Hand-over after the visit to a maker of handling robots. It sells from a catalogue to foundries and forge shops.

They want a palletizing robot with its controller, a crate clamp and a protective suit, 400 a year. Today men stack full crates beside the furnaces, in radiant heat, sparks and gritty dust.

- **Load:** rated 160 kg at the tool face, clamp included, at 3,143 mm from the waist axis. Crates are 400 mm wide, give or take 10 mm, and weigh 60 kg full. They must stay level, and must not drop if air or power fails.
- **Pace:** full circle at the waist. Waist and arms move at 130°/s, and the crate turns at 300°/s. It must return to a place within 1 mm.
- **Tools:** customers fit their own, so the tool face is ISO 9409-1-125-6-M10.
- **Place:** anchored to a 1.3 m square concrete pad, flush with the floor. The controller may take no floor of its own. The cell builder supplies the operator box. The forklift lifts 2.5 t.
- **Suit:** it covers the arm through its whole travel and comes off for service.
- **Supply:** three-phase 400 V, 7.5 kW; air at 6 bar.
- **Safety:** ISO 10218-1. If control is lost at full speed and load, the waist must still stop at the end of its turn.
- **Cost:** works cost under €45,000, complete.

The maker machines castings, bends sheet and assembles. Special tooling may cost €120,000 in all. Its lathe takes only light cuts above 250 mm diameter.

**Design reasoning**

**What the crate and the reach ask**

1. **Load cases.** At full reach the payload alone puts 160 × 9.81 × 3.143 = 4.9 kN m on the waist; with the arm I estimate 15 kN m. Payload inertia about the waist is 160 × 3.143² = 1,580 kg m², about 2,950 with the arm. Lifting asks an estimated 3.0 kN m of the forearm drive and 6.75 kN m of the shoulder.

**Keeping the crate level without a motor**

2. **Four driven axes.** A driven tilt axis would have to hold 160 × 9.81 × 0.25 = 390 N m, with one more motor and reducer 2.9 m from the waist. The cost aim rules that out. Two parallelograms hold the wrist level instead: a 1,220 mm rod beside the lower arm and a 1,300 mm rod above the forearm, joined by a bell crank at the elbow. The turret's post stands at 25° and the wrist's horn at 30°. Over the whole travel, neither linkage comes nearer than 15° to its dead line.

3. **The forearm motor sits at the shoulder.** At the elbow, motor and reducer (96 kg) would add 96 × 9.81 × 1.22 = 1.15 kN m to the shoulder drive and use up nearly all its margin. A 550 mm crank and a bowed rod drive the forearm's tail. The tail is turned 8°. This evens out the rod's pull at the two ends of travel: 15 kN stretched and 19 kN folded, where a straight tail would see 24 kN stretched.

**Lifting within 2.5 tonnes**

4. **Springs, not a counterweight.** A weight 0.6 m behind the shoulder would need 3,900 / (9.81 × 0.6) = 660 kg and bring the robot to about 2.6 t. Two nested springs, together 30 N/mm, pull 14.9 kN at full reach on a 0.26 m lever, or 3.9 kN m. About 2.9 kN m remains for the motor.

5. **One drive size for both shoulder axes.** A 30 N m servo through 171:1 at 80 % efficiency gives 4.1 kN m, against at most 3 kN m needed on either axis. A 280 × 350 mm roller bearing between the hubs of arm and crank lets both reducers share the pull of balancer and rod.

**Turning, and stopping when control is lost**

6. **Waist.** The same servo drives 22:90 teeth and a hollow 35.61:1 reducer, whose main bearings carry the arm. The peak of 7,840 N m gives 7,840 / 2,950 = 2.7 rad/s², so full speed takes 0.85 s.

7. **Stop after a full circle.** A fixed stop would block part of the circle. A dog under the turret therefore carries a loose ring along until, at 182°, two buffers crush. They absorb 2 × 50 kN × 80 mm = 8 kJ, against an estimated 7.6 kJ.

8. **Crate axis.** It lifts nothing. For 160 kg at 0.5 m radius of gyration (40 kg m²), the 1,200 N m peak reaches 300°/s in 0.17 s.

**Metal where it pays**

9. **Castings.** Pedestal, turret, lower arm, crank, drive rod and forearm are ductile iron. Wrist housing, bell crank and levelling rods are aluminium A356, because most of them ride far out. All are sand cast: at 400 a year, patterns suit the tooling budget better than permanent moulds. The shapes carry 1.5° draft, and cores rest in windows. Seats that must line up are finished in one holding.

10. **Joints.** The link pivots run on preloaded tapered pairs, and the bell crank turns about the elbow on angular contact bearings, so that play does not add up at the crate.

**Controller, clamp and suit**

11. **Controller between the pedestal's legs.** Beside the robot it would take floor and stand in the heat. The 600 mm wide hood passes a 630 mm arch. A filter fan cools the cabinet; 900 W warm its air by 14 K. Whether that is enough beside a furnace has to be worked out.

12. **Clamp.** Sawn slotted profile needs no tooling and lets customers move the jaws. One 63 mm cylinder closes on 352 to 452 mm. At a friction of 0.5 the pads hold 2 × 0.5 × 1,680 = 1,680 N, which is 2.9 crate weights. At full reach and waist speed, weight and swing ask 60 × √(9.81² + 16.2²) = 1,140 N; the grip in grit, and in a stop on the buffers, is still to be worked out. Check valves trap the air. Two M12 extension leads, 1.5 m long, come with the clamp and join its sensors to the valve box through the hollow wrist. Without them, nothing would tell whether a crate is held.

13. **Suit.** Rigid covers cannot follow the elbow, and a loose bag would catch in the rods. The covers are aluminised aramid, cut flat and sewn, with three folded pleats, 86 leaves in all. These open 15 % further than the travel needs. A blower on the cabinet feeds the suit through a 90 mm hose.

14. **Cables.** The trunk winds round the waist axis so that its turn is spread over 1.7 m. From there the cables follow the links. Each motor has a power and an encoder cable, and the clamp's air passes through the hollow wrist.

**How it is made**

- Castings: sand cast, milled, bored and painted.
- Shafts, pins and pinions: 42CrMo4, turned and ground; gears hobbed and hardened.
- Waist gear: at 276 mm it is too large for heavy cuts on the lathe, so the mill roughs its hub.
- Floor plate and motor plates: flame cut, then drilled or milled.
- Cabinet: 2 mm sheet, laser cut; all but door and vent cover are bent.
- Bought: servos, reducers, bearings, cylinder, ball guides, electrical units, buffers and hoses.

**How it goes together**

1. Bolt the pedestal to the floor plate. Build and test the controller alone, then slide it in from the rear.
2. Fit stop blocks and ring, then the turret with its waist reducer, then the waist motor.
3. Lower crank and lower arm between the turret's cheeks. Fit the shoulder drives from outside.
4. Add forearm, wrist, levelling links and the closed balancer.
5. Lay the harness, close its split gland, then fit the cabinet's hood, door and vent cover. Fit clamp, extension leads, suit and hose.

For service, the suit opens at zips and hook-and-loop tape. The shoulder motors come off outward. The harness leaves the cabinet with its plugs on.

**Check against the brief**

- Payload 160 kg: met for the shoulder drives at rest, 3 kN m against 4.1; castings and bearings at full load are to be tested.
- Reach: met. With the arms at 167°, 390 + 2,504 + 250 gives 3,144 mm.
- Speeds: met by the gearing; at full load to be tested. The motors allow 165°/s at the waist, 140°/s at the arms and 475°/s at the crate.
- Full circle: met, ±180°.
- Crate width: met, 352 to 452 mm.
- Crate level: met as drawn, by equal, parallel links. How far it tilts when the aluminium rods outgrow the iron arms in the heat is not yet worked out.
- No drop: brakes on all axes and check valves on the clamp; to be tested.
- Return within 1 mm: to be tested.
- Tool face: met, with six M10 on 125 mm, an 80 mm recess and a 10 mm dowel hole.
- Pad: met for size. The base is 1,154 mm wide; its two levelling feet stand on the floor ahead of the pad. The eight M20 anchors are not part of the delivery; their pull under the arm's 15 kN m must be worked out.
- No floor for the controller: met.
- Operator box: left to the cell builder; its cable ends open.
- Mass: met, 2.07 t against 2.5 t; how the forks take hold needs working out.
- Supply: 400 V and 6 bar met. The 7.5 kW is missed and to be tested: at full reach and speed the shoulder alone asks 2.9 × 2.27 / 0.8 = 8.2 kW for a moment, and the starting waist 7.84 × 2.27 / 0.8 = 22.2 kW. Question to the buyer: may it, or shall it move slower?
- Waist stop: missed if the motor still pushes at its peak; to be tested with drive power cut, where the energy margin is only 5 %. The pushing motor would add 7.84 × 0.3 = 2.4 kJ, more than the buffers can take. They are renewed after a crash. A pushing motor can also first bring the waist to 165°/s, or ½ × 2,950 × 2.88² = 12.2 kJ; buffers, ring, dog and blocks must therefore take 12.2 + 2.4 = 14.6 kJ.
- ISO 10218-1: two stop channels with monitored contactors; to be tested.
- Suit against heat, sparks and dust, through all travel: to be tested. Near the ends the lower arm and drive rod push the cloth aside, so it will wear there and needs reinforcing patches, which the model lacks.
- Suit removable: missed for four covers on the levelling side. Their holes close round link pivots, and in three of them round cables too. Links and cables must come off before these covers can go on or off. Each closed hole needs a slit to the edge, closed with hook-and-loop tape. The back of the bell crank's cover needs two, for the elbow shaft and the top rod's pin. How the slits run past seams and folds has to be worked out.
- Works cost and tooling: not costed; both must be, against €45,000 and €120,000, before release. One servo type on three axes, one reducer type on two, passive levelling, sand patterns and sawn profile serve them.

**Trade-offs I accept**

- Shoulder and forearm cannot each use their full range in every position of the other.
- The springs reach 900 MPa and must be preset and shot-peened; their fatigue life stays open until calculated.

**Still open**

- Only the controller limits how far the arms open. Lower arm and forearm need a buffered stop just past the 167° of full reach, because by their drawn outlines the forearm's fork strikes the lower arm at about 170°; its load has to be worked out.
- The air hose lies exposed on the floor. The blower must move onto the turret, so that none lies there; its bracket, a filter against the grit it now draws in, its cable through the trunk and the hose's new way have to be worked out.
- A test lead trails from the top rod and must come off before work; leave it off the delivered robot.
- The model shows none of these changes yet, nor the clamp's extension leads, nor the suit's zips and slits, nor the waist stop for 14.6 kJ, which has to be worked out.
- Release waits for all of them, for the open sums and tests and for the buyer's answer.

design.py (build123d, millimetres) builds the pieces and their assembly, and ends with product, the parts list, where each made piece names the folder of its shop programs. Its other words: bodies: what moves as one, the first standing still; joins: how the copies of a body hold; joints: a tree, each at 0 in the pose drawn; stops: copies that meet at the end of a range; loops: pins that close a linkage; couples: gears, screws, belts and cables; followers: pushed along until they touch; springs: their two ends; cables: drawn only; order: each copy with the way it comes from, and how far; show: about six seconds of the product at work; stands: false if it is held, hung or bolted down; mounted: what a wall, door or bench holds; pushed: stays until it is moved on; slings: cloth or cord fast to two bodies; bends: pressed aside as the other moves; yearly: how many are made in a year; spec: the ratings, loads, sizes and flows of such a product; drives: what moves each axis; tools: tool points with their payload; harnesses: wires and cables with their ends, holds and runs, cut to length. Part 1 of 5:

FILE: design.py
"""Four-axis palletizing robot (160 kg, 3143 mm reach) with its controller, a two-plate clamp and an aluminised suit."""
import functools
import math
import random
from bisect import bisect
from collections import namedtuple
from itertools import accumulate

from build123d import *


# A group of like holes. face: the plane they start from, its normal out of the metal; kind: drill, ream, tap, sink, bore, recess or slot; cast: the size left by the core.
Holes = namedtuple("Holes", "name face points d depth kind through cast", defaults=("drill", False, 0))
# A turned piece: outside and inside are steps (diameter, from z, to z).
Round = namedtuple("Round", "outside inside holes edge", defaults=((), (), 1))
Motor = namedtuple("Motor", "side flange pilot circle screw shaft shaft_length key stator brake encoder cord socket")
Hollow = namedtuple("Hollow", "d flange body spigot circle bolts bolt carrier height pilot out_circle out_bolts out_bolt tube sleeve hub gear_circle gear_screw bearing")
Stage = namedtuple("Stage", "module wheel pinion width")
Pivot = namedtuple("Pivot", "at face way host host_body eye eye_body")


def polar(radius, angle):
    return Vector(radius * math.cos(math.radians(angle)), radius * math.sin(math.radians(angle)))


def ring(diameter, count, start=0, at=(0, 0)):
    return [Vector(at) + polar(diameter / 2, start + 360 * k / count) for k in range(count)]


def corners(x, y):
    return [(x, y), (-x, y), (-x, -y), (x, -y)]


def facing(axis, at):
    """A face square to an axis, as (way out of the metal, its plane). Points on it are (x, y), (x, z) or (y, z), from either side."""
    plane = {"X": Plane.YZ.offset(at), "Y": Plane.XZ.offset(-at), "Z": Plane.XY.offset(at)}[axis[1]]
    return Vector(*(float(axis[0] + "1") * (axis[1] == name) for name in "XYZ")), plane


def mouths(holes, out=0):
    """A place at each hole of a group, z out of the metal."""
    way, plane = holes.face
    return [Location(Plane(plane.from_local_coords(Vector(p)) + way * out, x_dir=plane.x_dir, z_dir=way)) for p in holes.points]


def side(at, angle=0, w=0):
    """A place in the arm's plane: x to the rear, y up, z (w) toward the levelling linkage."""
    return Location(Plane.XZ) * Pos(Vector(at).X, Vector(at).Y, w) * Rot(0, 0, angle)


def spot(place, *point):
    return [round(v, 3) for v in (place * Pos(*point or (0, 0, 0))).position]


def way_of(place, *direction):
    return [round(v, 6) for v in (place * Pos(*direction or (0, 0, 1))).position - place.position]


# ---------------------------------------------------------------- skeleton
SHOULDER_OFFSET, SHOULDER_HEIGHT = 390, 1640
ARM, FOREARM, WRIST_OFFSET = 1220, 1300, 250
CRANK, TAIL_ANGLE = 550, 8
POST, HORN, ANCHOR = polar(600, 25), polar(550, 150), polar(260, 90)
LEAN, RISE, TWIST = 31, 9, 4
SHOULDER = Vector(-SHOULDER_OFFSET, SHOULDER_HEIGHT)
ELBOW = SHOULDER + polar(ARM, 90 + LEAN)
WRIST = ELBOW + polar(FOREARM, 180 - RISE)
THROW = polar(CRANK, TAIL_ANGLE - RISE)
CENTRE = [(0, 0)]
FLIP, OVER = Rot(180, 0, 0), Rot(0, 180, 0)

# ---------------------------------------------------------------- shop sizes
DRAFT = 1.5
SLOPE = math.tan(math.radians(DRAFT))
LEAD_IN = 1
PLATE_EDGE, EDGE_BREAK = 1, 0.5  # chamfers on cut edges that a hand meets: flame-cut steel, and the clamp's aluminium
PRESS, CHILLED, SEAT, SLIP = 0.07, 0.03, 0.02, 0.04  # shaft over its hole, the same if it goes in chilled, shaft over a bearing's bore, spigot under its recess
PITCH = {3: 0.5, 4: 0.7, 5: 0.8, 6: 1, 8: 1.25, 10: 1.5, 12: 1.75, 16: 2, 20: 2.5, 24: 3}
CLEAR = {3: 3.4, 4: 4.5, 5: 5.5, 6: 6.6, 8: 9, 10: 11, 12: 13.5, 16: 17.5, 20: 22}
HEAD_ROOM = {6: 11, 8: 15, 12: 20}  # counterbores for ISO 4762
SINK = 2.24  # head of an ISO 10642 screw, in diameters
ON_BASE = (Align.CENTER, Align.CENTER, Align.MIN)

# ---------------------------------------------------------------- drives: catalogue sizes
MAIN_MOTOR = Motor(174, 20, 114.3, 200, 12, 35, 75, 10, 240, 60, 60, 2, 50)
WRIST_MOTOR = Motor(100, 10, 95, 115, 6, 24, 45, 8, 150, 45, 40, 1.5, 38)
KEY_HEIGHT, MOTOR_COLLAR = 3, 8  # DIN 6885 key, over the shaft; the shoulder against which an end screw draws each gear, from the flange
WAIST_REDUCER = Hollow(440, 30, 380, 300, 410, 16, 12, 320, 100, 200, 260, 12, 16, 100, 130, 180, 156, 8, (120, 150, 16))
WRIST_REDUCER = Hollow(222, 20, 182, 176, 202, 6, 10, 150, 68, 70, 105, 6, 10, 46, 64, 100, 82, 6, (60, 78, 10))
WAIST_STAGE, WRIST_STAGE = Stage(3, 90, 22, 25), Stage(2.5, 66, 34, 20)
WAIST_RATIO, SHOULDER_RATIO, WRIST_RATIO = 35.61, 171, 32.54
GEAR_LEVEL, BACKLASH, PILOT_HEIGHT, PINION_FLOOR, DRAW_SEAT = 16, 0.15, 5, 8, 60
# Each centre gear runs between two bearings: the reducer's own, and a 61824 or 61812 on its hub, whose outer ring floats in the roof of the gear room
GEAR_PILOT, GEAR_COLLAR, GEAR_FLOAT, ROOF_GAP = 10, 5, 1.5, 4
CASE_D, CASE_FLANGE_D, CASE_CIRCLE, CASE_BOLTS, CASE_SPIGOT = 328, 370, 345, 24, 300
CARRIER_D, CARRIER_PILOT, CARRIER_CIRCLE, CARRIER_BOLTS, CARRIER_GRIP = 280, 100, 230, 12, 90
HUB_FLOOR, HUB_FACE, HUB_RIM, CHEEK_IN, CHEEK_OUT, CHEEK_SEAT, PLATE_SEAT, MOTOR_SEAT = 75, 110, 160, 170, 203, 210, 235, 270  # from the arm's middle plane
HUB_R, HUB_CUP_R = 202, 170
# A roller bearing NCF 1856 V between the hubs of lower arm and crank lets both shoulder reducers share the balancer's and the drive rod's pull: neither is tilted by more than 6 of its 8.8 kN m
SUPPORT_BORE, SUPPORT_D, SUPPORT_WIDTH, SUPPORT_W, SUPPORT_SHOULDER, SUPPORT_FIT = 280, 350, 33, -66, 298, 0.04  # each ring sits tight against a shoulder of its hub
# It is the floating bearing: its rollers stand 1 off the outer ring's rib, of 2.5 that they may slide, and so take up the 0.3 by which hubs and cheeks stray
SUPPORT_FLOAT = 1
# A nipple feeds the groove behind it. A shaft seal shuts off the cored hubs; a V-ring closes the slot between them, and lets spent grease out
GREASE_GROOVE, HUB_SEAL, V_RING, V_RING_SEAT = (338, 8), (320, 20), (355, 368), 6  # diameter and width, twice; bore and outside diameter
# The carriers of J1 and J4 are centred by their pilots alone: the dowel that clocks each is pressed into it, and stands in a slot that points to the axis
DOWEL, DOWEL_PLAY, DOWEL_FLOAT, DOWEL_LEAD_IN = (10, 24), 0.03, 2, 0.5  # diameter and length; its room across the slot and along it; chamfer
# Mastering: a pin through two reamed holes sets J1 straight ahead, the lower arm upright and the forearm level; J4 is set by two marks
ZERO_PIN, ZERO_R, ZERO_ANGLE, WAIST_ZERO, MARK = 8, 194, 165, (-40, 236), (3, 2)

# ---------------------------------------------------------------- pivots, their insides
EYE_R, EYE_WIDTH, EYE_GAP, HOST_WIDTH = 60, 56, 4, 50
PIN_D, PIN_COLLAR, PIN_COLLAR_HEIGHT, PIN_DEPTH = 50, 56, 15, 46  # collar, washer and seal keep 4 mm off the bearings' cages
PAIR_D, PAIR_WIDTH, PIN_SEAL_D, PIN_SEAL, CUP_LAND = 80, 40, 72, 7, 4  # matched tapered roller bearings 32010 X/DF; the bell crank, which is tilted, has 7010 AC back to back
PIN_END = PIN_COLLAR_HEIGHT + PAIR_WIDTH
EYE_MIDDLE = EYE_GAP + EYE_WIDTH / 2
CAP_D, CAP_CIRCLE, CAP_HEIGHT, CAP_SPIGOT, WASHER_HEIGHT = 118, 100, 10, 5, 10
RETAINER_D, RETAINER_HEIGHT, RETAINER_ROOM = 58, 6, 60
SHIM = 0.5  # under each bearing cap, chosen at assembly to set the preload
SHAFT_D, SHAFT_SEAT, CONE_D, CONE_WIDTH, SPACER_D = 60, 62, 95, 23, 70  # tapered roller bearing 32012 X
NOSE, FORK, EAR, EAR_SPIGOT, EAR_LIP = 70, 82, 146, 8, 4  # half widths of the head, the gap and the ears at elbow and wrist
CONE_SEAT = EAR - EAR_SPIGOT - CONE_WIDTH
EAR_CAP_D, EAR_CAP_CIRCLE = 144, 122
TOP_ROD_W = EAR + EYE_MIDDLE
BELL_FACE = TOP_ROD_W + HOST_WIDTH / 2
BELL_W = BELL_FACE + EYE_MIDDLE
POST_FACE = BELL_W + HOST_WIDTH / 2
LEVEL_ROD_W = POST_FACE + EYE_MIDDLE
CRANK_W = -HUB_FACE - HOST_WIDTH / 2
DRIVE_ROD_W = EYE_MIDDLE - HUB_FACE
TAIL_FACE = DRIVE_ROD_W + EYE_MIDDLE


def eye_holes(at, sign="+"):
    face = facing(sign + "Z", float(sign + "1") * EYE_WIDTH / 2)
    return [Holes("seal seat", face, [at], PIN_SEAL_D, EYE_WIDTH, "bore", True, PIN_SEAL_D - 8), Holes("bearing seat", face, [at], PAIR_D, PAIR_WIDTH + CAP_SPIGOT, "bore", cast=PIN_SEAL_D),
            Holes("cap screws", face, ring(CAP_CIRCLE, 3, 90, at), 6, 14, "tap")]


def pin_hole(at, axis, level):
    return Holes("pin seat", facing(axis, level), [at], PIN_D, HOST_WIDTH, "bore", True, PIN_D - 8)


def retainer_seat(at):
    """In a pin's boss that reaches down level with the eyes of its link."""
    return Holes("retainer seat", facing("-Z", -EYE_WIDTH / 2), [at], RETAINER_ROOM, (EYE_WIDTH - HOST_WIDTH) / 2, "recess", cast=PIN_D - 8)


def zero_hole(axis, level, at, wall=0):
    return Holes("zero pin hole", facing(axis, level), [at], ZERO_PIN, wall or 20, "ream", bool(wall))


def ear_holes(sign):
    face = facing(sign + "Z", float(sign + "1") * EAR)
    return [Holes("seal shoulder", face, CENTRE, CONE_D - 5, EAR - FORK, "recess", True, CONE_D - 8), Holes("bearing seat", face, CENTRE, CONE_D, EAR - FORK - EAR_LIP, "bore", cast=CONE_D - 5),
            Holes("cap screws", face, ring(EAR_CAP_CIRCLE, 4, 45), 6, 14, "tap")]


def stud_holes(name, axis, level, points, d=8, wall=0):
    """Threads for clamps or buffers, blind or through a wall."""
    return Holes(name + " threads", facing(axis, level), points, d, wall or 16, "tap", bool(wall))


def counterbores(holes, screw, depth=0):
    return holes._replace(name="screw heads", d=HEAD_ROOM[screw], depth=depth or screw + 1, through=False)


def motor_recess(motor, face, at):
    """The room round a motor's pilot, in which its flange squeezes an O-ring by a fifth."""
    return Holes("O-ring recess", face, [at], round(motor.pilot + 2.65 * motor.cord, 1), 0.8 * motor.cord, "recess", cast=motor.pilot)


def gear_bearing_seat(reducer, roof, at):
    _, d, width = reducer.bearing
    return Holes("gear bearing seat", facing("-Y", roof), [at], d, GEAR_COLLAR - ROOF_GAP + width + GEAR_FLOAT, "bore", cast=reducer.tube - 4)


def carrier_slot(reducer, level, turned=0):
    return Holes("dowel slot", facing("+Z", level), [polar(reducer.out_circle / 2, turned + 180 / reducer.out_bolts)], DOWEL[0] + DOWEL_PLAY, DOWEL[1] / 2 + 2, "slot")


def tooling_holes(axis, level, points, depth):
    """The holes by which a casting is screwed to the machine's table."""
    return Holes("tooling holes", facing(axis, level), points, 6.5, depth, through=True)


# ---------------------------------------------------------------- stand and pedestal
FLOOR_PLATE = (945, 1094, 32)
OUTRIGGER = [(-950, 20), (-530, 20), (-500, 0), (-150, 0), (-150, 32), (-470, 32), (-560, 175), (-950, 175)]
OUTRIGGER_THICK, OUTRIGGER_EYE, OUTRIGGER_FOOT = 30, (-905, 130, 44), -900
PEDESTAL_TOP, PEDESTAL_DECK, PEDESTAL_WALL, FOOT_HEIGHT = 1160, 50, 22, 38
DECK, WAIST = PEDESTAL_TOP - 10, PEDESTAL_TOP + WAIST_REDUCER.height
DECK_BOSS, DECK_TRACK, DECK_PADS = 340, 650, (104, 376)  # machined for the stop ring and the stop blocks: two diameters; half sizes
PEDESTAL_ROWS = [(FLOOR_PLATE[2], 436, 512), (620, 422, 498), (800, 408, 478), (1080, 352, 410), (DECK - 3, 350, 408)]  # height, half depth, half width
ARCH_FRONT, ARCH_SIDE = (315, 215), (240, 160)  # half widths at the foot and under the deck


def on_feet(inset):
    """Two places on each foot, so far from its two free edges."""
    return corners(ARCH_SIDE[0] + inset, 420) + corners(345, ARCH_FRONT[0] + inset)


FOOT_BOLTS = Holes("foot bolts", facing("+Z", FLOOR_PLATE[2] + FOOT_HEIGHT), on_feet(29), CLEAR[20], FOOT_HEIGHT, through=True)  # eight M20
DECK_BOLTS = Holes("carrier bolts", facing("+Z", PEDESTAL_TOP), ring(WAIST_REDUCER.out_circle, WAIST_REDUCER.out_bolts), CLEAR[16], PEDESTAL_DECK, through=True)
# Both sets of bolts bear on hardened washers (240 MPa under the deck), on seats that a disc cutter mills from the arches and through the pilot; a dowel clocks the reducer's carrier
SPOT, SPOT_CUTTER = 3, 125
FOOT_SPOTS = Holes("seats of the foot bolts", FOOT_BOLTS.face, on_feet(-14.5), SPOT_CUTTER, SPOT, "recess")
DECK_SPOTS = Holes("seat of the carrier bolts", facing("-Z", PEDESTAL_TOP - PEDESTAL_DECK), CENTRE, 296, SPOT, "recess", cast=WAIST_REDUCER.pilot)
DECK_SLOT = carrier_slot(WAIST_REDUCER, PEDESTAL_TOP)
LEG_CLAMP = stud_holes("clamp", "+X", -ARCH_SIDE[0], [(488, 590)])
# J1's stop: a dog under the turret takes a loose ring along by its lug, until at 182 degrees each of the ring's two ears meets a crash buffer on a block of the deck.
# The drive's peak torque puts 15 kN on each buffer's elastic nose and 120 MPa into the ring. At full speed, load and reach the arm brings 7.6 kJ:
# the two cores crush at 50 kN each and take 8 kJ in 17 degrees, and are then renewed.
STOP_SWING, STOP_OVERRUN = 52, 2
STOP_RING, STOP_EAR = (440, DECK_BOSS + 0.6, 19), (318, 30, 40)  # diameter, bore, thickness; reach, half width, height. The reducer's case keeps the ring down
STOP_TOOLING = tooling_holes("+Z", STOP_EAR[2], [(x, 0) for x in (-300, -270, 270, 300)], STOP_EAR[2])
DOG, DOG_WAY = (192, 226, 55), 232  # inner and outer radius, height; the ring is low out to this radius, but for its lug
DOG_BOLTS = Holes("case bolts", facing("-Z", 0), [polar(WAIST_REDUCER.circle / 2, k * 180 / WAIST_REDUCER.bolts) for k in (-3, -1, 1, 3)], CLEAR[12], DOG[2], through=True)
DOG_HEADS = counterbores(DOG_BOLTS, 12, 15)
CRASH_BUFFER, CRASH_LEVER = (60, 36, 120), 262  # width, height, length; from J1's axis to its own
CRASH_FOOT = Vector(CRASH_LEVER, STOP_EAR[1] + CRASH_BUFFER[2], STOP_EAR[2] / 2).rotate(Axis.Z, STOP_SWING)
CRASH_FACES = [Plane((sign * CRASH_FOOT.X, CRASH_FOOT.Y, CRASH_FOOT.Z), x_dir=(0, 0, 1), z_dir=polar(1, sign * STOP_SWING - 90)) for sign in (1, -1)]
STOP_BLOCK, STOP_PIN = (270, 370, 45), (25, 55)  # from and to, off J1's axis; height. Its pin stands where the axes of both buffers meet
BLOCK_TOP = facing("+Z", STOP_BLOCK[2])
BLOCK_PIN = Holes("stop pin", BLOCK_TOP, [(0, round(CRASH_LEVER / math.sin(math.radians(STOP_SWING))))], STOP_PIN[0], STOP_BLOCK[2], "ream", True)
BLOCK_BOLTS = Holes("deck bolts", BLOCK_TOP, [(0, 288), (-55, 352), (55, 352)], CLEAR[12], STOP_BLOCK[2], through=True)
BLOCK_HEADS, BLOCK_STUDS = counterbores(BLOCK_BOLTS, 12), [Holes("buffer thread", (face.z_dir, face), CENTRE, 10, 16, "tap") for face in CRASH_FACES]
DECK_STOPS = Holes("stop pins", facing("+Z", DECK), [Vector(p) * sign for sign in (1, -1) for p in BLOCK_PIN.points], STOP_PIN[0], 28, "ream")
DECK_BLOCKS = Holes("stop block bolts", DECK_STOPS.face, [Vector(p) * sign for sign in (1, -1) for p in BLOCK_BOLTS.points], 12, 22, "tap")
PEDESTAL_HOLES = [Holes("reducer pilot", DECK_BOLTS.face, CENTRE, WAIST_REDUCER.pilot, PEDESTAL_DECK, "bore", True, WAIST_REDUCER.pilot - 10), DECK_BOLTS, DECK_SPOTS, FOOT_BOLTS, FOOT_SPOTS,
                  DECK_STOPS, DECK_BLOCKS, LEG_CLAMP, zero_hole("+Z", DECK, WAIST_ZERO), tooling_holes("+Z", PEDESTAL_ROWS[-1][0], corners(300, 215) + corners(165, 345), PEDESTAL_DECK - 10)]

# ---------------------------------------------------------------- turret: origin on the waist axis in its underside
TURRET_AXIS = SHOULDER - Vector(0, WAIST)
CHEEK_R, TURRET_PLATE_R, TURRET_PLATE, DOME_R, DOME_TOP, WAIST_MOTOR_SEAT = 218, 255, 36, 166, 80, 92
GEAR_ROOM = GEAR_LEVEL + WAIST_STAGE.width + ROOF_GAP
NEAR_CHEEK = [(-545, 228), (-320, 6), (200, 6), (200, 640), (105, 650), (45, 565), (-390, 565)]
FAR_CHEEK = [(-545, 228), (-320, 6), (150, 6), (150, 70), (-110, 230), (-235, 530), (-335, 640), (-445, 640), (-500, 540)]
CHEEK_WINDOW = [(-135, 125), (85, 125), (85, 455), (-100, 455), (-135, 380)]
WAIST_MOTOR_ANGLE = 22.5
WAIST_MOTOR_AT = polar(WAIST_STAGE.module * (WAIST_STAGE.wheel + WAIST_STAGE.pinion) / 2, WAIST_MOTOR_ANGLE)
RIB_WIDTH, RIB_TOP, LOWER_RIB, UPPER_RIB = 16, 225, [(-536, 235), (-315, 17), (-130, 17)], [(-285, 554), (50, 554)]
NOSE_FRONT, NOSE_BACK, BUFFER, BUFFER_LEVEL, BUFFER_PAD, LUG_FLATS = -455, -368, (50, 25), 122, 54, 684
LEANS, OVERRUN = (-44, 100), 1.5  # so far past each end of J2's range, a lug on the arm's hub meets the buffers on the nose
NOSE_BUFFERS = stud_holes("buffer", "-X", NOSE_FRONT, [(BUFFER_LEVEL, -40), (BUFFER_LEVEL, 40)], 10)
BACK_BUFFERS = NOSE_BUFFERS._replace(face=facing("+X", NOSE_BACK))
RISES = (-126, 10)  # J3's range: as far past each end, a lug on the crank's hub meets a buffer of its own on the nose
CRANK_BUFFERS = [holes._replace(points=[(BUFFER_LEVEL, CRANK_W)]) for holes in (NOSE_BUFFERS, BACK_BUFFERS)]
WAIST_BOLTS = Holes("reducer bolts", facing("-Y", 0), ring(WAIST_REDUCER.circle, WAIST_REDUCER.bolts, 180 / WAIST_REDUCER.bolts), 12, 24, "tap")
WAIST_GREASE = Holes("grease ports", facing("+Y", DOME_TOP), [(-70, -90), (0, 115)], 10, DOME_TOP - GEAR_ROOM, "tap", True)
TURRET_STUDS = stud_holes("bracket", "+Y", DOME_TOP, [(-105, -22), (-105, 22)])
TURRET_EARTH = stud_holes("earth", "+Y", DOME_TOP, [(-85, 100)])
NEAR_CLAMPS = stud_holes("clamp", "+Z", CHEEK_OUT, [(150, 330), (-190, 100)])
FAR_CLAMPS = stud_holes("clamp", "-Z", -CHEEK_OUT, [(-190, 100)])
TURRET_TOOLING = [tooling_holes("+Z", CHEEK_OUT, [(170, 200), (170, 520), (-150, 525)], CHEEK_OUT - CHEEK_IN),
                  *(tooling_holes(axis, level, [(-592, 380)], CHEEK_OUT - CHEEK_IN + 2) for axis, level in (("+Z", CHEEK_OUT + 2), ("-Z", -CHEEK_OUT - 2))),
                  tooling_holes("+Y", TURRET_PLATE, [(-275, -110), (-275, 110), (205, -120), (50, 233), (50, -233)], TURRET_PLATE)]
TURRET_HOLES = [
    Holes("gear room", facing("-Y", 0), CENTRE, WAIST_REDUCER.spigot, GEAR_ROOM, "bore", cast=WAIST_REDUCER.spigot - 10), gear_bearing_seat(WAIST_REDUCER, GEAR_ROOM, (0, 0)), WAIST_BOLTS,
    zero_hole("+Y", TURRET_PLATE, (WAIST_ZERO[0], -WAIST_ZERO[1]), TURRET_PLATE),
    Holes("tube way", facing("+Y", DOME_TOP), CENTRE, WAIST_REDUCER.tube + 6, DOME_TOP - GEAR_ROOM, "bore", True, WAIST_REDUCER.tube - 4),
    Holes("seal seat", facing("+Y", DOME_TOP), CENTRE, WAIST_REDUCER.tube + 20, 12, "bore", cast=WAIST_REDUCER.tube + 6),
    Holes("pinion room", facing("+Y", WAIST_MOTOR_SEAT), [WAIST_MOTOR_AT], 82, WAIST_MOTOR_SEAT - PINION_FLOOR, "bore", cast=72),
    Holes("motor pilot", facing("+Y", WAIST_MOTOR_SEAT), [WAIST_MOTOR_AT], MAIN_MOTOR.pilot, 8, "bore", cast=82),
    Holes("motor screws", facing("+Y", WAIST_MOTOR_SEAT), ring(MAIN_MOTOR.circle, 4, 45, WAIST_MOTOR_AT), 12, 18, "tap"),
    motor_recess(MAIN_MOTOR, facing("+Y", WAIST_MOTOR_SEAT), WAIST_MOTOR_AT), WAIST_GREASE, TURRET_STUDS, TURRET_EARTH,
    *(holes for axis, level in (("+Z", CHEEK_SEAT), ("-Z", -CHEEK_SEAT)) for holes in (
        Holes("reducer seat", facing(axis, level), [TURRET_AXIS], CASE_D, CHEEK_SEAT - CHEEK_IN, "bore", True, CASE_D - 10),
        Holes("ring bolts", facing(axis, level), ring(CASE_CIRCLE, CASE_BOLTS, 7.5, TURRET_AXIS), 12, 24, "tap"))),
    *(zero_hole(axis, sign * (CHEEK_OUT + 2), TURRET_AXIS + polar(ZERO_R, ZERO_ANGLE), CHEEK_OUT + 2 - CHEEK_IN) for axis, sign in (("+Z", 1), ("-Z", -1))),
    pin_hole(TURRET_AXIS + POST, "+Z", POST_FACE), pin_hole(TURRET_AXIS + ANCHOR, "-Z", -POST_FACE), NOSE_BUFFERS, BACK_BUFFERS, *CRANK_BUFFERS, NEAR_CLAMPS, FAR_CLAMPS, *TURRET_TOOLING]
PLATE_D, PLATE_THICK, PLATE_BOSS, PLATE_RIM = CASE_FLANGE_D, MOTOR_SEAT - PLATE_SEAT, 324, 21  # the levelling rod passes over the bolt heads on the rim
RING_BOLTS = Holes("ring bolts", facing("+Z", PLATE_RIM), ring(CASE_CIRCLE, CASE_BOLTS, 7.5), CLEAR[12], PLATE_RIM, through=True)
PLATE_TOP = facing("+Z", PLATE_THICK)
PLATE_GREASE = Holes("grease ports", PLATE_TOP, ring(250, 2, 90), 10, PLATE_THICK - PILOT_HEIGHT, "tap", True)
PLATE_HOLES = [Holes("motor pilot", PLATE_TOP, CENTRE, MAIN_MOTOR.pilot, PLATE_THICK, "bore", True, 104), RING_BOLTS, PLATE_GREASE,
               Holes("motor screws", PLATE_TOP, ring(MAIN_MOTOR.circle, 4, 45), 12, 18, "tap"), motor_recess(MAIN_MOTOR, PLATE_TOP, (0, 0)),
               Holes("reducer recess", facing("-Z", 0), CENTRE, CASE_SPIGOT, PILOT_HEIGHT, "bore", cast=104)]


# ---------------------------------------------------------------- arms and links: x along the link, z along its hinges
def hub_holes(axis, level):
    return [Holes("carrier pilot", facing(axis, level), CENTRE, CARRIER_PILOT, HUB_FACE - HUB_FLOOR, "bore", True, CARRIER_PILOT - 8),
            Holes("carrier bolts", facing(axis, level), ring(CARRIER_CIRCLE, CARRIER_BOLTS), 16, HUB_FACE - HUB_FLOOR, "tap", True)]


# x, rear, front, half width; the rear is hollowed for the crank's pin
ARM_ROWS = [(100, -140, 150, 100), (260, -125, 165, 100), (380, -110, 165, 100), (490, -53, 165, 100), (570, -53, 165, 100), (680, -94, 165, 100), (890, -88, 165, 100), (990, -84, 118, 75), (1100, -80, 90, 68), (ARM, -74, 74, 62)]
ARM_WALL, ARM_ROOM, ARM_HEAD_R, ARM_HUB_BACK, ARM_CUP_R = 12, (226, 1160), 84, SUPPORT_W - 1, 154
ARM_LUG, CRANK_LUG = (24, 286, 64, 14), (36, 286, HOST_WIDTH / 2, 18)  # thickness, reach, half width, half thickness of its rib
SUPPORT_SEAT = Holes("support bearing seat", facing("-Z", ARM_HUB_BACK), CENTRE, SUPPORT_D - SUPPORT_FIT, SUPPORT_WIDTH + 1, "bore", cast=2 * ARM_CUP_R)
GROOVE_W = SUPPORT_W + SUPPORT_WIDTH
HUB_SEAL_W = GROOVE_W + GREASE_GROOVE[1]
SUPPORT_BORES = [SUPPORT_SEAT, Holes("grease groove", facing("-Z", GROOVE_W), CENTRE, *GREASE_GROOVE, "recess", cast=SUPPORT_SEAT.cast),
                 Holes("seal seat", facing("-Z", HUB_SEAL_W), CENTRE, *HUB_SEAL, "bore", cast=SUPPORT_SEAT.cast)]
HUB_GREASE = stud_holes("grease nipple", "+Y", HUB_R + 3.6, [(0, GROOVE_W + GREASE_GROOVE[1] / 2)], 10)
HUB_GREASE_WAY = HUB_GREASE._replace(name="grease way", d=5, depth=HUB_R + 4 - GREASE_GROOVE[0] / 2, kind="drill", through=True)
ARM_WINDOWS, WINDOW = (380, 560, 740), (55, 36)
# The buffers stand on a cored pad, square to the forearm's underside, which meets them 1 degree past the controller's limit and before the drive rod's eye reaches the hollow
PAD_AT, PAD_TILT, PAD_TOP, PAD_HEIGHT, PAD_SPAN = (850, 189), 13, 17, 40, 76
PAD_FACE = Plane(PAD_AT, x_dir=polar(1, -PAD_TILT), z_dir=polar(1, 90 - PAD_TILT))
ARM_BUFFERS = Holes("buffer threads", (PAD_FACE.z_dir, PAD_FACE), [(0, PAD_SPAN / 2), (0, -PAD_SPAN / 2)], 10, PAD_TOP + 1, "tap", True)
ARM_TOOLING = [tooling_holes(axis, level, [(300, -70), (300, 120), (860, -50), (800, 120)], ARM_WALL) for axis, level in (("+Z", 100), ("-Z", -100))]
ARM_HOLES = [*hub_holes("+Z", HUB_FACE), Holes("elbow shaft seat", facing("+Z", NOSE), [(ARM, 0)], SHAFT_SEAT, 2 * NOSE, "bore", True, SHAFT_SEAT - 8), *SUPPORT_BORES, HUB_GREASE, HUB_GREASE_WAY, ARM_BUFFERS,
             zero_hole("+Z", HUB_RIM, polar(ZERO_R, ZERO_ANGLE - 90)), *ARM_TOOLING]
FOREARM_ROWS = [(-FOREARM, -58, 58, 60), (-1200, -76, 56, 62), (-1080, -70, 70, 64), (-720, 0, 165, 70), (-450, 56, 235, 80), (-300, 72, 275, 104), (-160, 25, 298, 128),
                (0, -40, 305, 134), (160, 15, 295, 126), (310, 58, 258, 88), (440, 44, 192, 50), (545, 32, 122, 33)]  # x, underside, top, half width
FOREARM_WALL, FOREARM_ROOM, FORK_MOUTH, EAR_R, NOSE_R = 10, (-1240, 485), (-215, 235, 105), 88, 72
# Two ribs arch from ear to ear over the lower arm's head, and hold the fork against its bearings' thrust; they and the mouth have round corners
FORK_RIBS, FORK_RIB, RIB_ROOT, FORK_CORNER = (-45, 45), (14, 320), 3, 25  # places; thickness at the ears' faces, and height
FOREARM_WINDOWS = (-1020, -780, -540)
TAIL = polar(CRANK, TAIL_ANGLE)
SIDE_CLAMP = Vector(-330, 150)  # here the forearm is so narrow that clamp and bundle lie inside the plane in which the top rod swings
FOREARM_CLAMPS = [stud_holes("clamp", "+Z", 103, [SIDE_CLAMP], wall=20), stud_holes("clamp", "+Y", 249, [(-420, 0)], wall=20), stud_holes("clamp", "-Z", -74, [(-820, 55)], wall=20)]
FOREARM_TOOLING = [tooling_holes(axis, sign * half, [(x, y)], FOREARM_WALL + 4) for x, y, half in ((-1150, -5, 64), (-640, 100, 73), (0, 240, 135), (450, 115, 48)) for axis, sign in (("+Z", 1), ("-Z", -1))]
FOREARM_HOLES = [*ear_holes("+"), *ear_holes("-"), Holes("wrist shaft seat", facing("+Z", NOSE), [(-FOREARM, 0)], SHAFT_SEAT, 2 * NOSE, "bore", True, SHAFT_SEAT - 8),
                 pin_hole(TAIL, "-Z", TAIL_FACE), *FOREARM_CLAMPS, *FOREARM_TOOLING]
LINK_HALF, ROD_HALF, WEB_HALF = 21, 18, 11
SPIGOT_FROM, SPIGOT_TO, SPIGOT_CUP_R = SUPPORT_W - SUPPORT_FLOAT - CRANK_W, HUB_SEAL_W + HUB_SEAL[1] + 2 - CRANK_W, 126  # the crank's seat for the support bearing and its seal
CRANK_STOPS = [(NOSE_FRONT, TAIL_ANGLE - RISES[0] + OVERRUN, -1, (95, -70)), (NOSE_BACK, TAIL_ANGLE - RISES[1] - OVERRUN, 1, (115, -100))]
CRANK_HOLES = [*hub_holes("-Z", HOST_WIDTH / 2), pin_hole((CRANK, 0), "+Z", HOST_WIDTH / 2)._replace(depth=PIN_DEPTH + 2), tooling_holes("+Z", WEB_HALF, [(270, -35), (270, 35), (430, 0)], 2 * WEB_HALF),
               tooling_holes("-Z", -HOST_WIDTH / 2, [polar(186, 140), polar(186, 220)], HOST_WIDTH + HUB_FACE - HUB_FLOOR), zero_hole("-Z", -HOST_WIDTH / 2, polar(ZERO_R, ZERO_ANGLE - TAIL_ANGLE))]
BOW = -130
DRIVE_ROD_LINE = [(0, 0), (250, BOW), (860, BOW), (ARM, 0)]
DRIVE_ROD_HOLES = [*eye_holes((0, 0)), *eye_holes((ARM, 0), "-"), tooling_holes("+Z", LINK_HALF, [(125, BOW / 2), (557, BOW), (ARM - 120, BOW / 3)], 2 * LINK_HALF)]
ROD_CLAMPS = stud_holes("clamp", "+Z", ROD_HALF, [(270, 0), (ARM - 270, 0)])
LEVEL_ROD_HOLES = [*eye_holes((0, 0)), *eye_holes((ARM, 0)), ROD_CLAMPS, tooling_holes("+Z", ROD_HALF, [(x, 0) for x in (85, 110, ARM - 110, ARM - 85)], 2 * ROD_HALF)]
TOP_ROD_HOLES = [*eye_holes((-FOREARM, 0)), pin_hole((0, 0), "+Z", HOST_WIDTH / 2), retainer_seat((0, 0)), tooling_holes("+Z", ROD_HALF, [(-x, 0) for x in (85, 110, FOREARM - 110, FOREARM - 85)], 2 * ROD_HALF)]
BELL_HUB_R, BELL_LUG = 108, (230, 250)
BELL_CLAMPS = stud_holes("clamp", "+Y", BELL_LUG[1], [(BELL_LUG[0], 0)])
BELL_HOLES = [*eye_holes((0, 0)), *eye_holes(HORN), pin_hole(POST, "+Z", HOST_WIDTH / 2), retainer_seat(POST), BELL_CLAMPS,
              tooling_holes("+Z", LINK_HALF, [POST * 0.25, POST * 0.8], 2 * LINK_HALF), tooling_holes("+Z", WEB_HALF, [HORN * 0.3, HORN * 0.8], 2 * WEB_HALF)]

# ---------------------------------------------------------------- wrist: origin on its pivot
WRIST_FLOOR, WRIST_DECK, WRIST_GEAR_ROOM, WRIST_DRUM_R = -70, -7, GEAR_LEVEL + WRIST_STAGE.width + ROOF_GAP, 120
WRIST_AXIS = Vector(-WRIST_OFFSET, 0)
WRIST_MOTOR_AT = WRIST_AXIS + Vector(0, -WRIST_STAGE.module * (WRIST_STAGE.wheel + WRIST_STAGE.pinion) / 2)
FRAME_IN, FRAME_OUT = EAR - HOST_WIDTH + 8, EAR - 8
WRIST_FRAME = [(0, -64), (0, 60), (-130, 72), (-445, 322), (-525, 245), (-365, 0), (-365, -64)]
WRIST_WINDOWS = [[(-165, 56), (-290, 155), (-290, 56)], [(-345, 56), (-345, 195), (-398, 236), (-436, 196)]]
WRIST_POCKETS = (-305, -225, -145)
WRIST_BOLTS = Holes("reducer bolts", facing("-Y", WRIST_FLOOR), ring(WRIST_REDUCER.circle, WRIST_REDUCER.bolts, 0, WRIST_AXIS), 10, 24, "tap")
WRIST_ROOF = WRIST_DECK - WRIST_FLOOR - WRIST_GEAR_ROOM
WRIST_GREASE = Holes("grease ports", facing("+Y", WRIST_DECK), [(-200, 35), (-200, -35)], 10, WRIST_ROOF, "tap", True)
WRIST_CLAMPS = stud_holes("clamp", "-Z", -FRAME_OUT, [(-112, -20)])
BRIDGE, BRIDGE_FRONT = (-62, -30), -374
WRIST_TOOLING = [tooling_holes("+Z", FRAME_OUT, [(-115, 50), (-318, 185), (-378, 55), (-455, 182)], FRAME_OUT - FRAME_IN),
                 tooling_holes("-Y", BRIDGE[0], [(-112, -70), (-112, 70), (-362, -85), (-362, 85)], BRIDGE[1] - BRIDGE[0])]
BOX_SCREWS = stud_holes("valve box", "+Y", WRIST_DECK, [(-348, -30), (-348, 30)], 6)
WRIST_HOLES = [*ear_holes("+"), *ear_holes("-"), pin_hole(HORN, "+Z", EAR),
               Holes("gear room", facing("-Y", WRIST_FLOOR), [WRIST_AXIS], WRIST_REDUCER.spigot, WRIST_GEAR_ROOM, "bore", cast=WRIST_REDUCER.spigot - 10), WRIST_BOLTS,
               gear_bearing_seat(WRIST_REDUCER, WRIST_FLOOR + WRIST_GEAR_ROOM, WRIST_AXIS),
               Holes("tube way", facing("+Y", WRIST_DECK), [WRIST_AXIS], WRIST_REDUCER.tube + 6, WRIST_ROOF, "bore", True, WRIST_REDUCER.tube - 4),
               Holes("seal seat", facing("+Y", WRIST_DECK), [WRIST_AXIS], WRIST_REDUCER.tube + 16, 8, "bore", cast=WRIST_REDUCER.tube + 6),
               Holes("motor pilot", facing("+Y", WRIST_DECK), [WRIST_MOTOR_AT], WRIST_MOTOR.pilot, WRIST_DECK - WRIST_FLOOR - PINION_FLOOR, "bore", cast=WRIST_MOTOR.pilot - 8),
               Holes("motor screws", facing("+Y", WRIST_DECK), ring(WRIST_MOTOR.circle, 4, 45, WRIST_MOTOR_AT), 6, 12, "tap"),
               motor_recess(WRIST_MOTOR, facing("+Y", WRIST_DECK), WRIST_MOTOR_AT), WRIST_GREASE, WRIST_CLAMPS, BOX_SCREWS,
               Holes("zero mark", facing("-X", BRIDGE_FRONT), [(BRIDGE[0] + 10, 0)], *MARK), *WRIST_TOOLING]


# ---------------------------------------------------------------- turned pieces
def end_thread(axis, level, d=12, depth=24):
    return Holes("end thread", facing(axis, level), CENTRE, d, depth, "tap")


def cap(d, spigot, depth, room, circle, count, start, shaft=0):
    """A bearing cap: its spigot presses on the outer ring, through a shim."""
    inside = [(spigot - 2 * CUP_LAND, SHIM - depth, room)] + [(shaft, room, CAP_HEIGHT)] * bool(shaft)
    return Round([(spigot - 2 * SLIP, SHIM - depth, 0), (d, 0, CAP_HEIGHT)], inside, [Holes("screws", facing("+Z", CAP_HEIGHT), ring(circle, count, start), 6, CAP_HEIGHT, "sink", True)], 0.5)


def wheel_blank(stage, reducer):
    """It is centred on the reducer's input, with its screws sunk; its hub carries the upper bearing."""
    journal, _, width = reducer.bearing
    shoulder = stage.width + GEAR_COLLAR
    screws = Holes("screws", facing("+Z", stage.width), ring(reducer.gear_circle, 6), CLEAR[reducer.gear_screw], stage.width, through=True)
    return Round([(stage.module * (stage.wheel + 2), 0, stage.width), (journal + 6, stage.width, shoulder), (journal + SEAT, shoulder, shoulder + width)],
                 [(reducer.sleeve, 0, GEAR_PILOT + 2), (reducer.tube + 4, GEAR_PILOT + 2, shoulder + width)], [screws, counterbores(screws, reducer.gear_screw)], 0.5)


def pinion_blank(stage, motor, seat):
    """Its hub reaches up to the shoulder of the motor, which stands on that seat."""
    top, end = stage.width + 2, seat - MOTOR_COLLAR - GEAR_LEVEL
    return Round([(stage.module * (stage.pinion + 2), 0, top), (motor.shaft + 20, top, end)], [(motor.shaft, 0, end)], (), 0.5)


def tube_sizes(reducer, top):
    low, high = -reducer.height, top + 6
    return Round([(reducer.tube + PRESS, low, high)], [(reducer.tube - 12, low, high)])


JOURNAL, JOURNAL_END = PIN_D + SEAT, PIN_END - 0.5
PIVOT_PIN = Round([(PIN_D + PRESS, -PIN_DEPTH, 0), (PIN_COLLAR, 0, PIN_COLLAR_HEIGHT), (JOURNAL, PIN_COLLAR_HEIGHT, JOURNAL_END)], (), [end_thread("+Z", JOURNAL_END), end_thread("-Z", -PIN_DEPTH, 8, 16)], 0.5)
END_WASHER = Round([(PIN_COLLAR, 0, WASHER_HEIGHT)], (), [Holes("screw", facing("+Z", WASHER_HEIGHT), CENTRE, 12, WASHER_HEIGHT, "sink", True)], 0.5)
RETAINER_HOLE = Holes("screw", facing("+Z", RETAINER_HEIGHT), CENTRE, 8, RETAINER_HEIGHT, "sink", True)
PIVOT_CAP = cap(CAP_D, PAIR_D, CAP_SPIGOT, 7, CAP_CIRCLE, 3, 90)
WRIST_CAP = cap(EAR_CAP_D, CONE_D, EAR_SPIGOT, 2, EAR_CAP_CIRCLE, 4, 45)
ELBOW_CAP = cap(EAR_CAP_D, CONE_D, EAR_SPIGOT, 2, EAR_CAP_CIRCLE, 4, 45, PIN_SEAL_D)
SPACER = Round([(SPACER_D, NOSE, CONE_SEAT)], [(SHAFT_D + 0.2, NOSE, CONE_SEAT)], (), 0.5)
NEAR_STEP, FAR_STEP = BELL_FACE + PIN_COLLAR_HEIGHT, -POST_FACE - PIN_COLLAR_HEIGHT
HEAD_SEAT = [(SHAFT_SEAT + CHILLED, -NOSE, NOSE), (SPACER_D - SEAT, NOSE, CONE_SEAT)]  # chilled in liquid nitrogen, each shaft slides in by hand up to its collar
ELBOW_SHAFT = Round([(JOURNAL, -POST_FACE - JOURNAL_END, FAR_STEP), (PIN_COLLAR, FAR_STEP, -POST_FACE), (SHAFT_D + SEAT, -POST_FACE, -NOSE), *HEAD_SEAT,
                     (SHAFT_D + SEAT, CONE_SEAT, BELL_FACE), (PIN_COLLAR, BELL_FACE, NEAR_STEP), (JOURNAL, NEAR_STEP, BELL_FACE + JOURNAL_END)],
                    (), [end_thread("+Z", BELL_FACE + JOURNAL_END), end_thread("-Z", -POST_FACE - JOURNAL_END)], 0.6)
WRIST_SHAFT = Round([(SHAFT_D + SEAT, 6 - EAR, -NOSE), *HEAD_SEAT, (SHAFT_D + SEAT, CONE_SEAT, EAR - 6)], edge=0.6)
FLANGE_D, TOOL_CIRCLE, TOOL_PILOT, TOOL_RECESS = 160, 125, 80, 8  # tool flange ISO 9409-1-125-6-M10
FLANGE_BORE, FLANGE_HEIGHT, CARRIER_TURN = 40, 22, 15
FLANGE_WEB = FLANGE_HEIGHT - PILOT_HEIGHT - 1
FLANGE_SCREWS = Holes("screw heads", facing("-Z", 0), ring(WRIST_REDUCER.out_circle, WRIST_REDUCER.out_bolts, CARRIER_TURN), 18, 11)
TOOL_SCREWS = Holes("tool screws", facing("-Z", 0), ring(TOOL_CIRCLE, 6, 30), 10, FLANGE_HEIGHT, "tap", True)
TOOL_DOWEL = Holes("tool dowel", facing("-Z", 0), [(TOOL_CIRCLE / 2, 0)], DOWEL[0], FLANGE_HEIGHT, "ream", True)
FLANGE_SLOT = carrier_slot(WRIST_REDUCER, FLANGE_HEIGHT, CARRIER_TURN)
FLANGE_MARK = Holes("zero mark", facing("-X", -FLANGE_D / 2), [(0, FLANGE_HEIGHT / 2)], *MARK)
TOOL_FLANGE = Round([(FLANGE_D, 0, FLANGE_HEIGHT)], [(TOOL_PILOT, 0, TOOL_RECESS), (FLANGE_BORE, TOOL_RECESS, FLANGE_WEB), (WRIST_REDUCER.pilot, FLANGE_WEB, FLANGE_HEIGHT)],
                    [FLANGE_SCREWS._replace(name="carrier screws", d=CLEAR[10], depth=FLANGE_HEIGHT, through=True), FLANGE_SCREWS, TOOL_SCREWS, TOOL_DOWEL, FLANGE_MARK])

# ---------------------------------------------------------------- balancer: z runs from the elbow shaft toward the anchor
BALANCER_SPAN = (ELBOW - SHOULDER - ANCHOR).length
TUBE_D, TUBE_BORE, TUBE_FROM, TUBE_TO, TUBE_CIRCLE, LID = 219, 187, 120, 835, 203, 20
EYE_SHANK, PULL_ROD_D, PULL_ROD, PISTON, BUSH_D = 100, 40, 685, 20, 44

# Together 30 N/mm: they pull 7.2 kN with the arm upright and 17 kN at the end of its range, where 54 mm are left before they close.
# The wire sees 375 MPa upright, 740 at full reach and 900 at the end: it is preset and shot-peened, and the ends are ground.
SPRINGS, SPRING_FREE = {"Outer": (181, 18, 13), "Inner": (139, 14, 17)}, 895  # nested, the inner one left-handed: outside diameter, wire, active coils
SPRING_FROM = BALANCER_SPAN - EYE_SHANK - PULL_ROD
SPRING_FITTED = TUBE_TO - PILOT_HEIGHT - SPRING_FROM
SPRING_GUIDE, WEAR_BAND = (105, 41, 280), (TUBE_BORE - 3, 5, 15)  # diameter, bore, length; its groove's diameter, from, to
GUIDE_CIRCLE = 74
GUIDE_THREADS = Holes("piston threads", facing("-Z", 0), ring(GUIDE_CIRCLE, 2, 45), 8, 20, "tap")
# At full speed the piston sweeps 16 l/s: the air passes through it and the guide's foot, and on between the coils, at 0.02 bar. A filter in the head breathes the rod's 0.7 l/s.
AIR_WAYS, AIR_WAY_D, AIR_PORT_LEVEL = ring(GUIDE_CIRCLE, 4), 14, 40
GUIDE_AIR = [*(Holes("air port", facing(axis, float(axis[0] + "1") * SPRING_GUIDE[0] / 2), [(0, AIR_PORT_LEVEL)], 18, SPRING_GUIDE[0] / 3, through=True) for axis in ("+X", "+Y", "-X", "-Y")),
             Holes("air ways", GUIDE_THREADS.face, AIR_WAYS, AIR_WAY_D, AIR_PORT_LEVEL)]
BREATHER = Holes("breather", facing("+Z", LID), [(64, 0)], 16, LID + PILOT_HEIGHT, "tap", True)
TUBE_GREASE = Holes("grease port", facing("+Y", TUBE_D / 2), [(0, TUBE_TO - 250)], 10, (TUBE_D - TUBE_BORE) / 2, "tap", True)
LID_SCREWS = Holes("screws", facing("+Z", LID), ring(TUBE_CIRCLE, 6), CLEAR[8], LID, through=True)
TUBE_HOLES = [*(Holes("lid screws", facing(axis, level), LID_SCREWS.points, 8, 18, "tap") for axis, level in (("-Z", TUBE_FROM), ("+Z", TUBE_TO))), TUBE_GREASE]
LID_STEPS = [(TUBE_BORE - 0.6, -PILOT_HEIGHT, 0), (TUBE_D, 0, LID)]
BALANCER_HEAD = Round(LID_STEPS, [(CLEAR[20], -PILOT_HEIGHT, LID)], [LID_SCREWS, BREATHER])
BALANCER_GLAND = Round([(SPRING_GUIDE[0] + 3, -LID, -PILOT_HEIGHT), *LID_STEPS], [(BUSH_D, -LID, LID)], [LID_SCREWS])
BALANCER_PISTON = Round([(TUBE_BORE - 1, 0, WEAR_BAND[1]), WEAR_BAND, (TUBE_BORE - 1, WEAR_BAND[2], PISTON)], [(CLEAR[20], 0, PISTON)],
                        [Holes("guide screws", facing("+Z", PISTON), GUIDE_THREADS.points, CLEAR[8], PISTON, through=True), Holes("air ways", facing("+Z", PISTON), AIR_WAYS, AIR_WAY_D, PISTON, through=True)])
BALANCER_ROD = Round([(PULL_ROD_D, 0, PULL_ROD)], (), [end_thread("-Z", 0, 20, 36), end_thread("+Z", PULL_ROD, 20, 36)], 0)
BALANCER_EYE_HOLES = [*eye_holes((0, 0)), end_thread("+X", EYE_SHANK, 20, 36)]
EYE_NECK = 25

# ---------------------------------------------------------------- clamp: origin in the tool flange's face
PROFILE, SLOT, SLOT_ROOM, SLOT_LIP, SLOT_FLOOR = 50, 10, 20, 5, 15  # slotted profile 50 x 50, slot 10
ADAPTER, PLATE, RAIL_LENGTH, RAIL_Y, BEAM_LENGTH = (-210, 110, -155, 155), 15, 620, 125, 440
RAIL_X, MOVING_X, MIDDLE_X, FIXED_X, RING_SEAT = -65, -290, 12, 190, 85
RAIL_Z = -PLATE - PROFILE / 2
BEAM_Z = RAIL_Z - PROFILE
JAW_WIDTH, JAW_HEIGHT, JAW_THICK, GUSSET, GUSSET_TIP = 380, 326, 5, 80, 32
JAW_SCREWS, LUG_SCREWS, BEAM_WASHER = (-RAIL_Y, RAIL_Y, -158, 158), (-30, 30), 2
STRIP, STRIP_LEVELS, STRIP_STUDS = (350, 70, 4), (56, 164), (-100, 0, 100)
GUIDE, GUIDE_X, GUIDE_SEAT, GUIDE_SCREWS = (280, 20, 17.5), -232, 9, [(60 * k, 0) for k in range(-2, 3)]  # ball guide, size 20
CARRIAGE, CARRIAGE_X, CARRIAGE_SCREWS = (92, 44, 30), 15, corners(25, 16)
CYLINDER_SIDE, CYLINDER_BORE, CYLINDER_LENGTH, CYLINDER_ROD, CYLINDER_SCREWS, STROKE = 76, 63, 149, 16, corners(28.25, 28.25), (-40, 60)  # compact cylinder, ISO 21287
CYLINDER_BACK, ROD_END, DROP = MIDDLE_X - PROFILE / 2 - PLATE, MOVING_X + PROFILE / 2 + JAW_THICK + PLATE, CARRIAGE[2] + PLATE
BRACE_WIDTH, BRACE_WALL = 44, 8
# A piston sensor lies in a top groove at each end of the stroke. A check valve block on the ports keeps the grip if the air fails
GROOVE, GROOVE_AT, SENSORS, SENSOR_LENGTH, LEAD_D = 6, 12, (27, 125), 28, 8
PORTS, PORT_D, PORT_PITCH, CHECK_BLOCK, CHECK_HALF = (18, 137), 9.7, 0.91, 22, 15  # G1/8
LEADS = [[(-265, -22, -50), (-350, -25, -66), (-398, -25, -170), (-404, -22, -310), (-386, -23, -455), (-362, -25, -515)], [(-265, 24, -50), (-350, 34, -66), (-425, 39, -128), (-474, 43, -198), (-488, 44, -238)]]
BEAM_BOLTS = Holes("rail bolts", facing("-Y", -PROFILE / 2), [(0, -RAIL_Y), (0, RAIL_Y)], CLEAR[8], PROFILE, through=True)


def plate_holes(name, points, screw, sunk=False):
    """Holes through one of the clamp's plates, which lie under z = 0; countersinks are on the underside."""
    return Holes(name, facing("-Z", -PLATE), points, screw, PLATE, "sink", True) if sunk else Holes(name, facing("+Z", 0), points, CLEAR[screw], PLATE, through=True)


ADAPTER_SCREWS = plate_holes("rail screws", [(x, y) for x in (-185, 85) for y in (-RAIL_Y, RAIL_Y)], 8)
ADAPTER_HOLES = [ADAPTER_SCREWS, plate_holes("flange screws", TOOL_SCREWS.points, 10), Holes("dowel", facing("+Z", 0), TOOL_DOWEL.points, DOWEL[0], PLATE, "ream", True),
                 Holes("centring ring", facing("+Z", 0), CENTRE, RING_SEAT, PLATE, "bore", True, RING_SEAT - 8)]
CENTRING_RING = Round([(RING_SEAT + PRESS, -PLATE, -1), (TOOL_PILOT - SLIP, -1, TOOL_RECESS - 1)], [(TOOL_PILOT - 16, -PLATE, TOOL_RECESS - 1)])
# Small plates: (x0, x1, y0, y1), and two groups of holes
CARRIAGE_PLATE = (-25, 55, -58, 58), plate_holes("beam screws", [(0, -44), (0, 44)], 8), plate_holes("carriage screws", [(x + CARRIAGE_X, y) for x, y in CARRIAGE_SCREWS], 5, True)
CYLINDER_PLATE = (-44, 44, -72, 72), plate_holes("beam screws", [(0, -57), (0, 57)], 8), plate_holes("cylinder screws", CYLINDER_SCREWS, 8, True)
ROD_LUG = (-DROP - 22, 16, -48, 48), plate_holes("jaw screws", [(-DROP, y) for y in LUG_SCREWS], 8), plate_holes("rod screw", CENTRE, 10)

# ---------------------------------------------------------------- sheet metal
# length and width outside; flanges: side -> (height, holes (along, above the underside, d)), or with a third item its outline (along, height); holes and slots lie in the base
Tray = namedtuple("Tray", "length width thick radius flanges holes slots", defaults=((), ()))
Mount = namedtuple("Mount", "wall along z")  # a place on a wall of the cabinet; along is x on the side walls and y on the back
Unit = namedtuple("Unit", "at width height depth grams")  # a bought unit at such a place
JAW = Tray(JAW_HEIGHT, JAW_WIDTH, JAW_THICK, 7, {edge: (GUSSET, [], [(-JAW_HEIGHT / 2, GUSSET_TIP), (JAW_HEIGHT / 2 - PROFILE, GUSSET)]) for edge in ("+Y", "-Y")},
           [(JAW_HEIGHT / 2 - PROFILE / 2, y, CLEAR[8]) for y in JAW_SCREWS + LUG_SCREWS] + [(level - JAW_HEIGHT / 2, y, CLEAR[6]) for level in STRIP_LEVELS for y in STRIP_STUDS])
SLIDE_CHEEK = Tray(32, 80, 3, 4, {"-X": (78, [(y, 54 + z, 8) for y, z in corners(22, 12)])}, [(2, y, CLEAR[8]) for y in (-CARRIAGE_X, CARRIAGE_X)])  # one shields each side of a carriage and its rail
CLAMP_HEIGHT, CLAMP_BORE, CONDUIT_D, TRUNK_CLAMP_HEIGHT, TRUNK_BORE, TRUNK_LEVEL = 32, 20, 39, 70, 37, 50
BRACKET = Tray(60, 80, 4, 5, {"+X": (70, [(0, TRUNK_LEVEL, CLEAR[8])])}, [(x + TRUNK_CLAMP_HEIGHT + 30, z, CLEAR[8]) for x, z in TURRET_STUDS.points])

# ---------------------------------------------------------------- controller, its inside
# It is built and tested by itself, and slides in through the pedestal's rear arch. Its back, with isolator, stop button and air filter, lies in a window of the skirt
CABINET_DEPTH, CABINET_WIDTH, CABINET_HEIGHT, CABINET_X, CABINET_FLOOR, SHEET, LIP = 650, 596, 540, 95, FLOOR_PLATE[2], 2, 36
END_WALL, SIDE_WALL = CABINET_DEPTH / 2, CABINET_WIDTH / 2 - SHEET
AMPLIFIER, PROCESSOR = Unit(Mount("-Y", -90, 400), 400, 200, 130, 13000), Unit(Mount("-Y", -195, 160), 180, 200, 90, 4500)
CONTACTORS, DRIVE_BREAKER = [Unit(Mount("-Y", x, 400), 55, 90, 95, 600) for x in (150, 215)], Unit(Mount("-Y", 200, 190), 54, 90, 75, 380)
SUPPLY, PROTECTOR, SAFETY_RELAY = Unit(Mount("+Y", -130, 170), 70, 160, 110, 1500), Unit(Mount("+Y", -55, 170), 36, 90, 70, 250), Unit(Mount("+Y", -20, 420), 45, 100, 115, 300)
BREAKER, FAN, BATTERY, BATTERY_CAP = Unit(Mount("+X", -105, 365), 80, 120, 80, 900), Unit(Mount("+X", -80, 190), 180, 180, 55, 1100), Unit(Mount("+X", 110, 365), 100, 120, 70, 750), 86
SIDE_UNITS, BACK_UNITS = (AMPLIFIER, PROCESSOR, *CONTACTORS, DRIVE_BREAKER, SUPPLY, PROTECTOR, SAFETY_RELAY), (BREAKER, FAN, BATTERY)
TRANSFORMER, TRANSFORMER_X, TRANSFORMER_FEET, CABINET_FIXINGS = (150, 300, 200), 70, corners(60, 170), [(x, y) for x in (-285, -70) for y in (-130, 130)]
BOARD, BOARD_AT, BOARD_STANDOFF, BOARD_HOLES = (220, 110, 1.6), Mount("+Y", 140, 420), 10, corners(105, 50) + corners(35, 50)
STOP_AT, BUTTON_D, GLAND_PITCH, LOCK_NUT = Mount("+X", 0, 450), 22, 1.5, 6
# The arm's harness is finished on the bench. Its plugs pass the wall's hole and the lock nut; then a split gland closes round it, with a slit seal for each cable.
POWER_D, WRIST_POWER_D, ENCODER_D, TOOL_LINE_D, EARTH_D = 13.9, 8.5, 6.1, 6.3, 5
ENTRY_SEALS = dict(zip(("drive1", "feedback1", "feedback2", "feedback3", "feedback4", "drive4", "io", "drive3", "drive2", "earth"),
                       zip([polar(24, angle) for angle in (-10, 35, 65, 95, 125, 160, 195, 240, 295)] + CENTRE, (POWER_D, *[ENCODER_D] * 4, WRIST_POWER_D, TOOL_LINE_D, POWER_D, POWER_D, EARTH_D))))
GLANDS = {"Robot": (80, 0, [Mount("+Y", -155, 400)]), "Mains": (25, 13, [Mount("+X", 55, 140)]), "Operator": (20, 9, [Mount("+X", 120, 240)]),  # thread, bore, places
          "Small": (16, 7, [Mount("+X", *at) for at in ((170, 240), (75, 470), (110, 170), (155, 180))])}  # fence, blower, pendant's data, network
EARTH_STUDS = [Mount("+Y", 230, 70), Mount("+Y", -250, 290), Mount("-Y", -50, 240), Mount("-Y", 70, 70), Mount("+Y", 270, 130), Mount("+Y", 100, 150), Mount("+Y", -220, 120), Mount("+X", 215, 80)]  # mains, arm, amplifier, transformer, back, star point, 0 V; on the back


def unit_screws(unit):
    """About the unit's middle."""
    x, z = unit.width / 2 - 7.5, unit.height / 2 - 7.5
    return corners(x, z) if unit.width >= 100 else [(0, z), (0, -z)]


def beside(at, points):
    return [at._replace(along=at.along + along, z=at.z + z) for along, z in points]


def wall_holes(wall):
    return [(at.along, at.z, d) for places, d in WALL_HOLES for at in places if at.wall == wall]


def end_panel(wall, slots=()):
    """The front or the back; its flanges go inside the side walls."""
    holes = [(z - PANEL_MIDDLE, PANEL_SCREW + SHEET, PILOT_HOLE) for z in PANEL_LEVELS]
    flanges = {edge: (PANEL_LIP, holes, [(LIP + 4 - PANEL_MIDDLE, PANEL_LIP), (PANEL_HALF, PANEL_LIP)]) for edge in ("+X", "-X")}
    return Tray(2 * SIDE_WALL, 2 * PANEL_HALF, SHEET, SHEET, flanges, [(-float(wall[0] + "1") * y, z - PANEL_MIDDLE, d) for y, z, d in wall_holes(wall)], slots)


def cover_screws(edges):
    return corners((edges[1] - edges[0]) / 2 - 18, COVER_HEIGHT / 2 - 16)


def cover(edges, holes=(), slots=()):
    return Tray(edges[1] - edges[0], COVER_HEIGHT, SHEET, SHEET, {}, [(*at, CLEAR[5]) for at in (*cover_screws(edges), *holes)], slots)


UNIT_SCREWS = [at for unit in SIDE_UNITS + BACK_UNITS for at in beside(unit.at, unit_screws(unit))]
PILOT_HOLE, PANEL_LIP, PANEL_SCREW, PANEL_LEVELS, PANEL_MIDDLE, PANEL_HALF, HOOD_LIP = 3.7, 30, 18, (110, 470), CABINET_HEIGHT / 2 + 1, CABINET_HEIGHT / 2 - 3, 24
VENT_EDGES, DOOR_EDGES, COVER_MIDDLE, COVER_HEIGHT, FRONT_OPENING = (30, 290), (-290, 28), 278, 472, (530, 408)
VENT, VENT_PITCH, VENT_COLUMNS, FILTER_MAT = (56, 6), 14, (-50, 45), (190, 392, 10)
HANDLE, HANDLES = (120, 36, 10), [(30, -182), (30, 182)]  # between its screws, height, bar
HANDLE_SCREWS = [(y + end * HANDLE[0] / 2, z) for y, z in HANDLES for end in (-1, 1)]
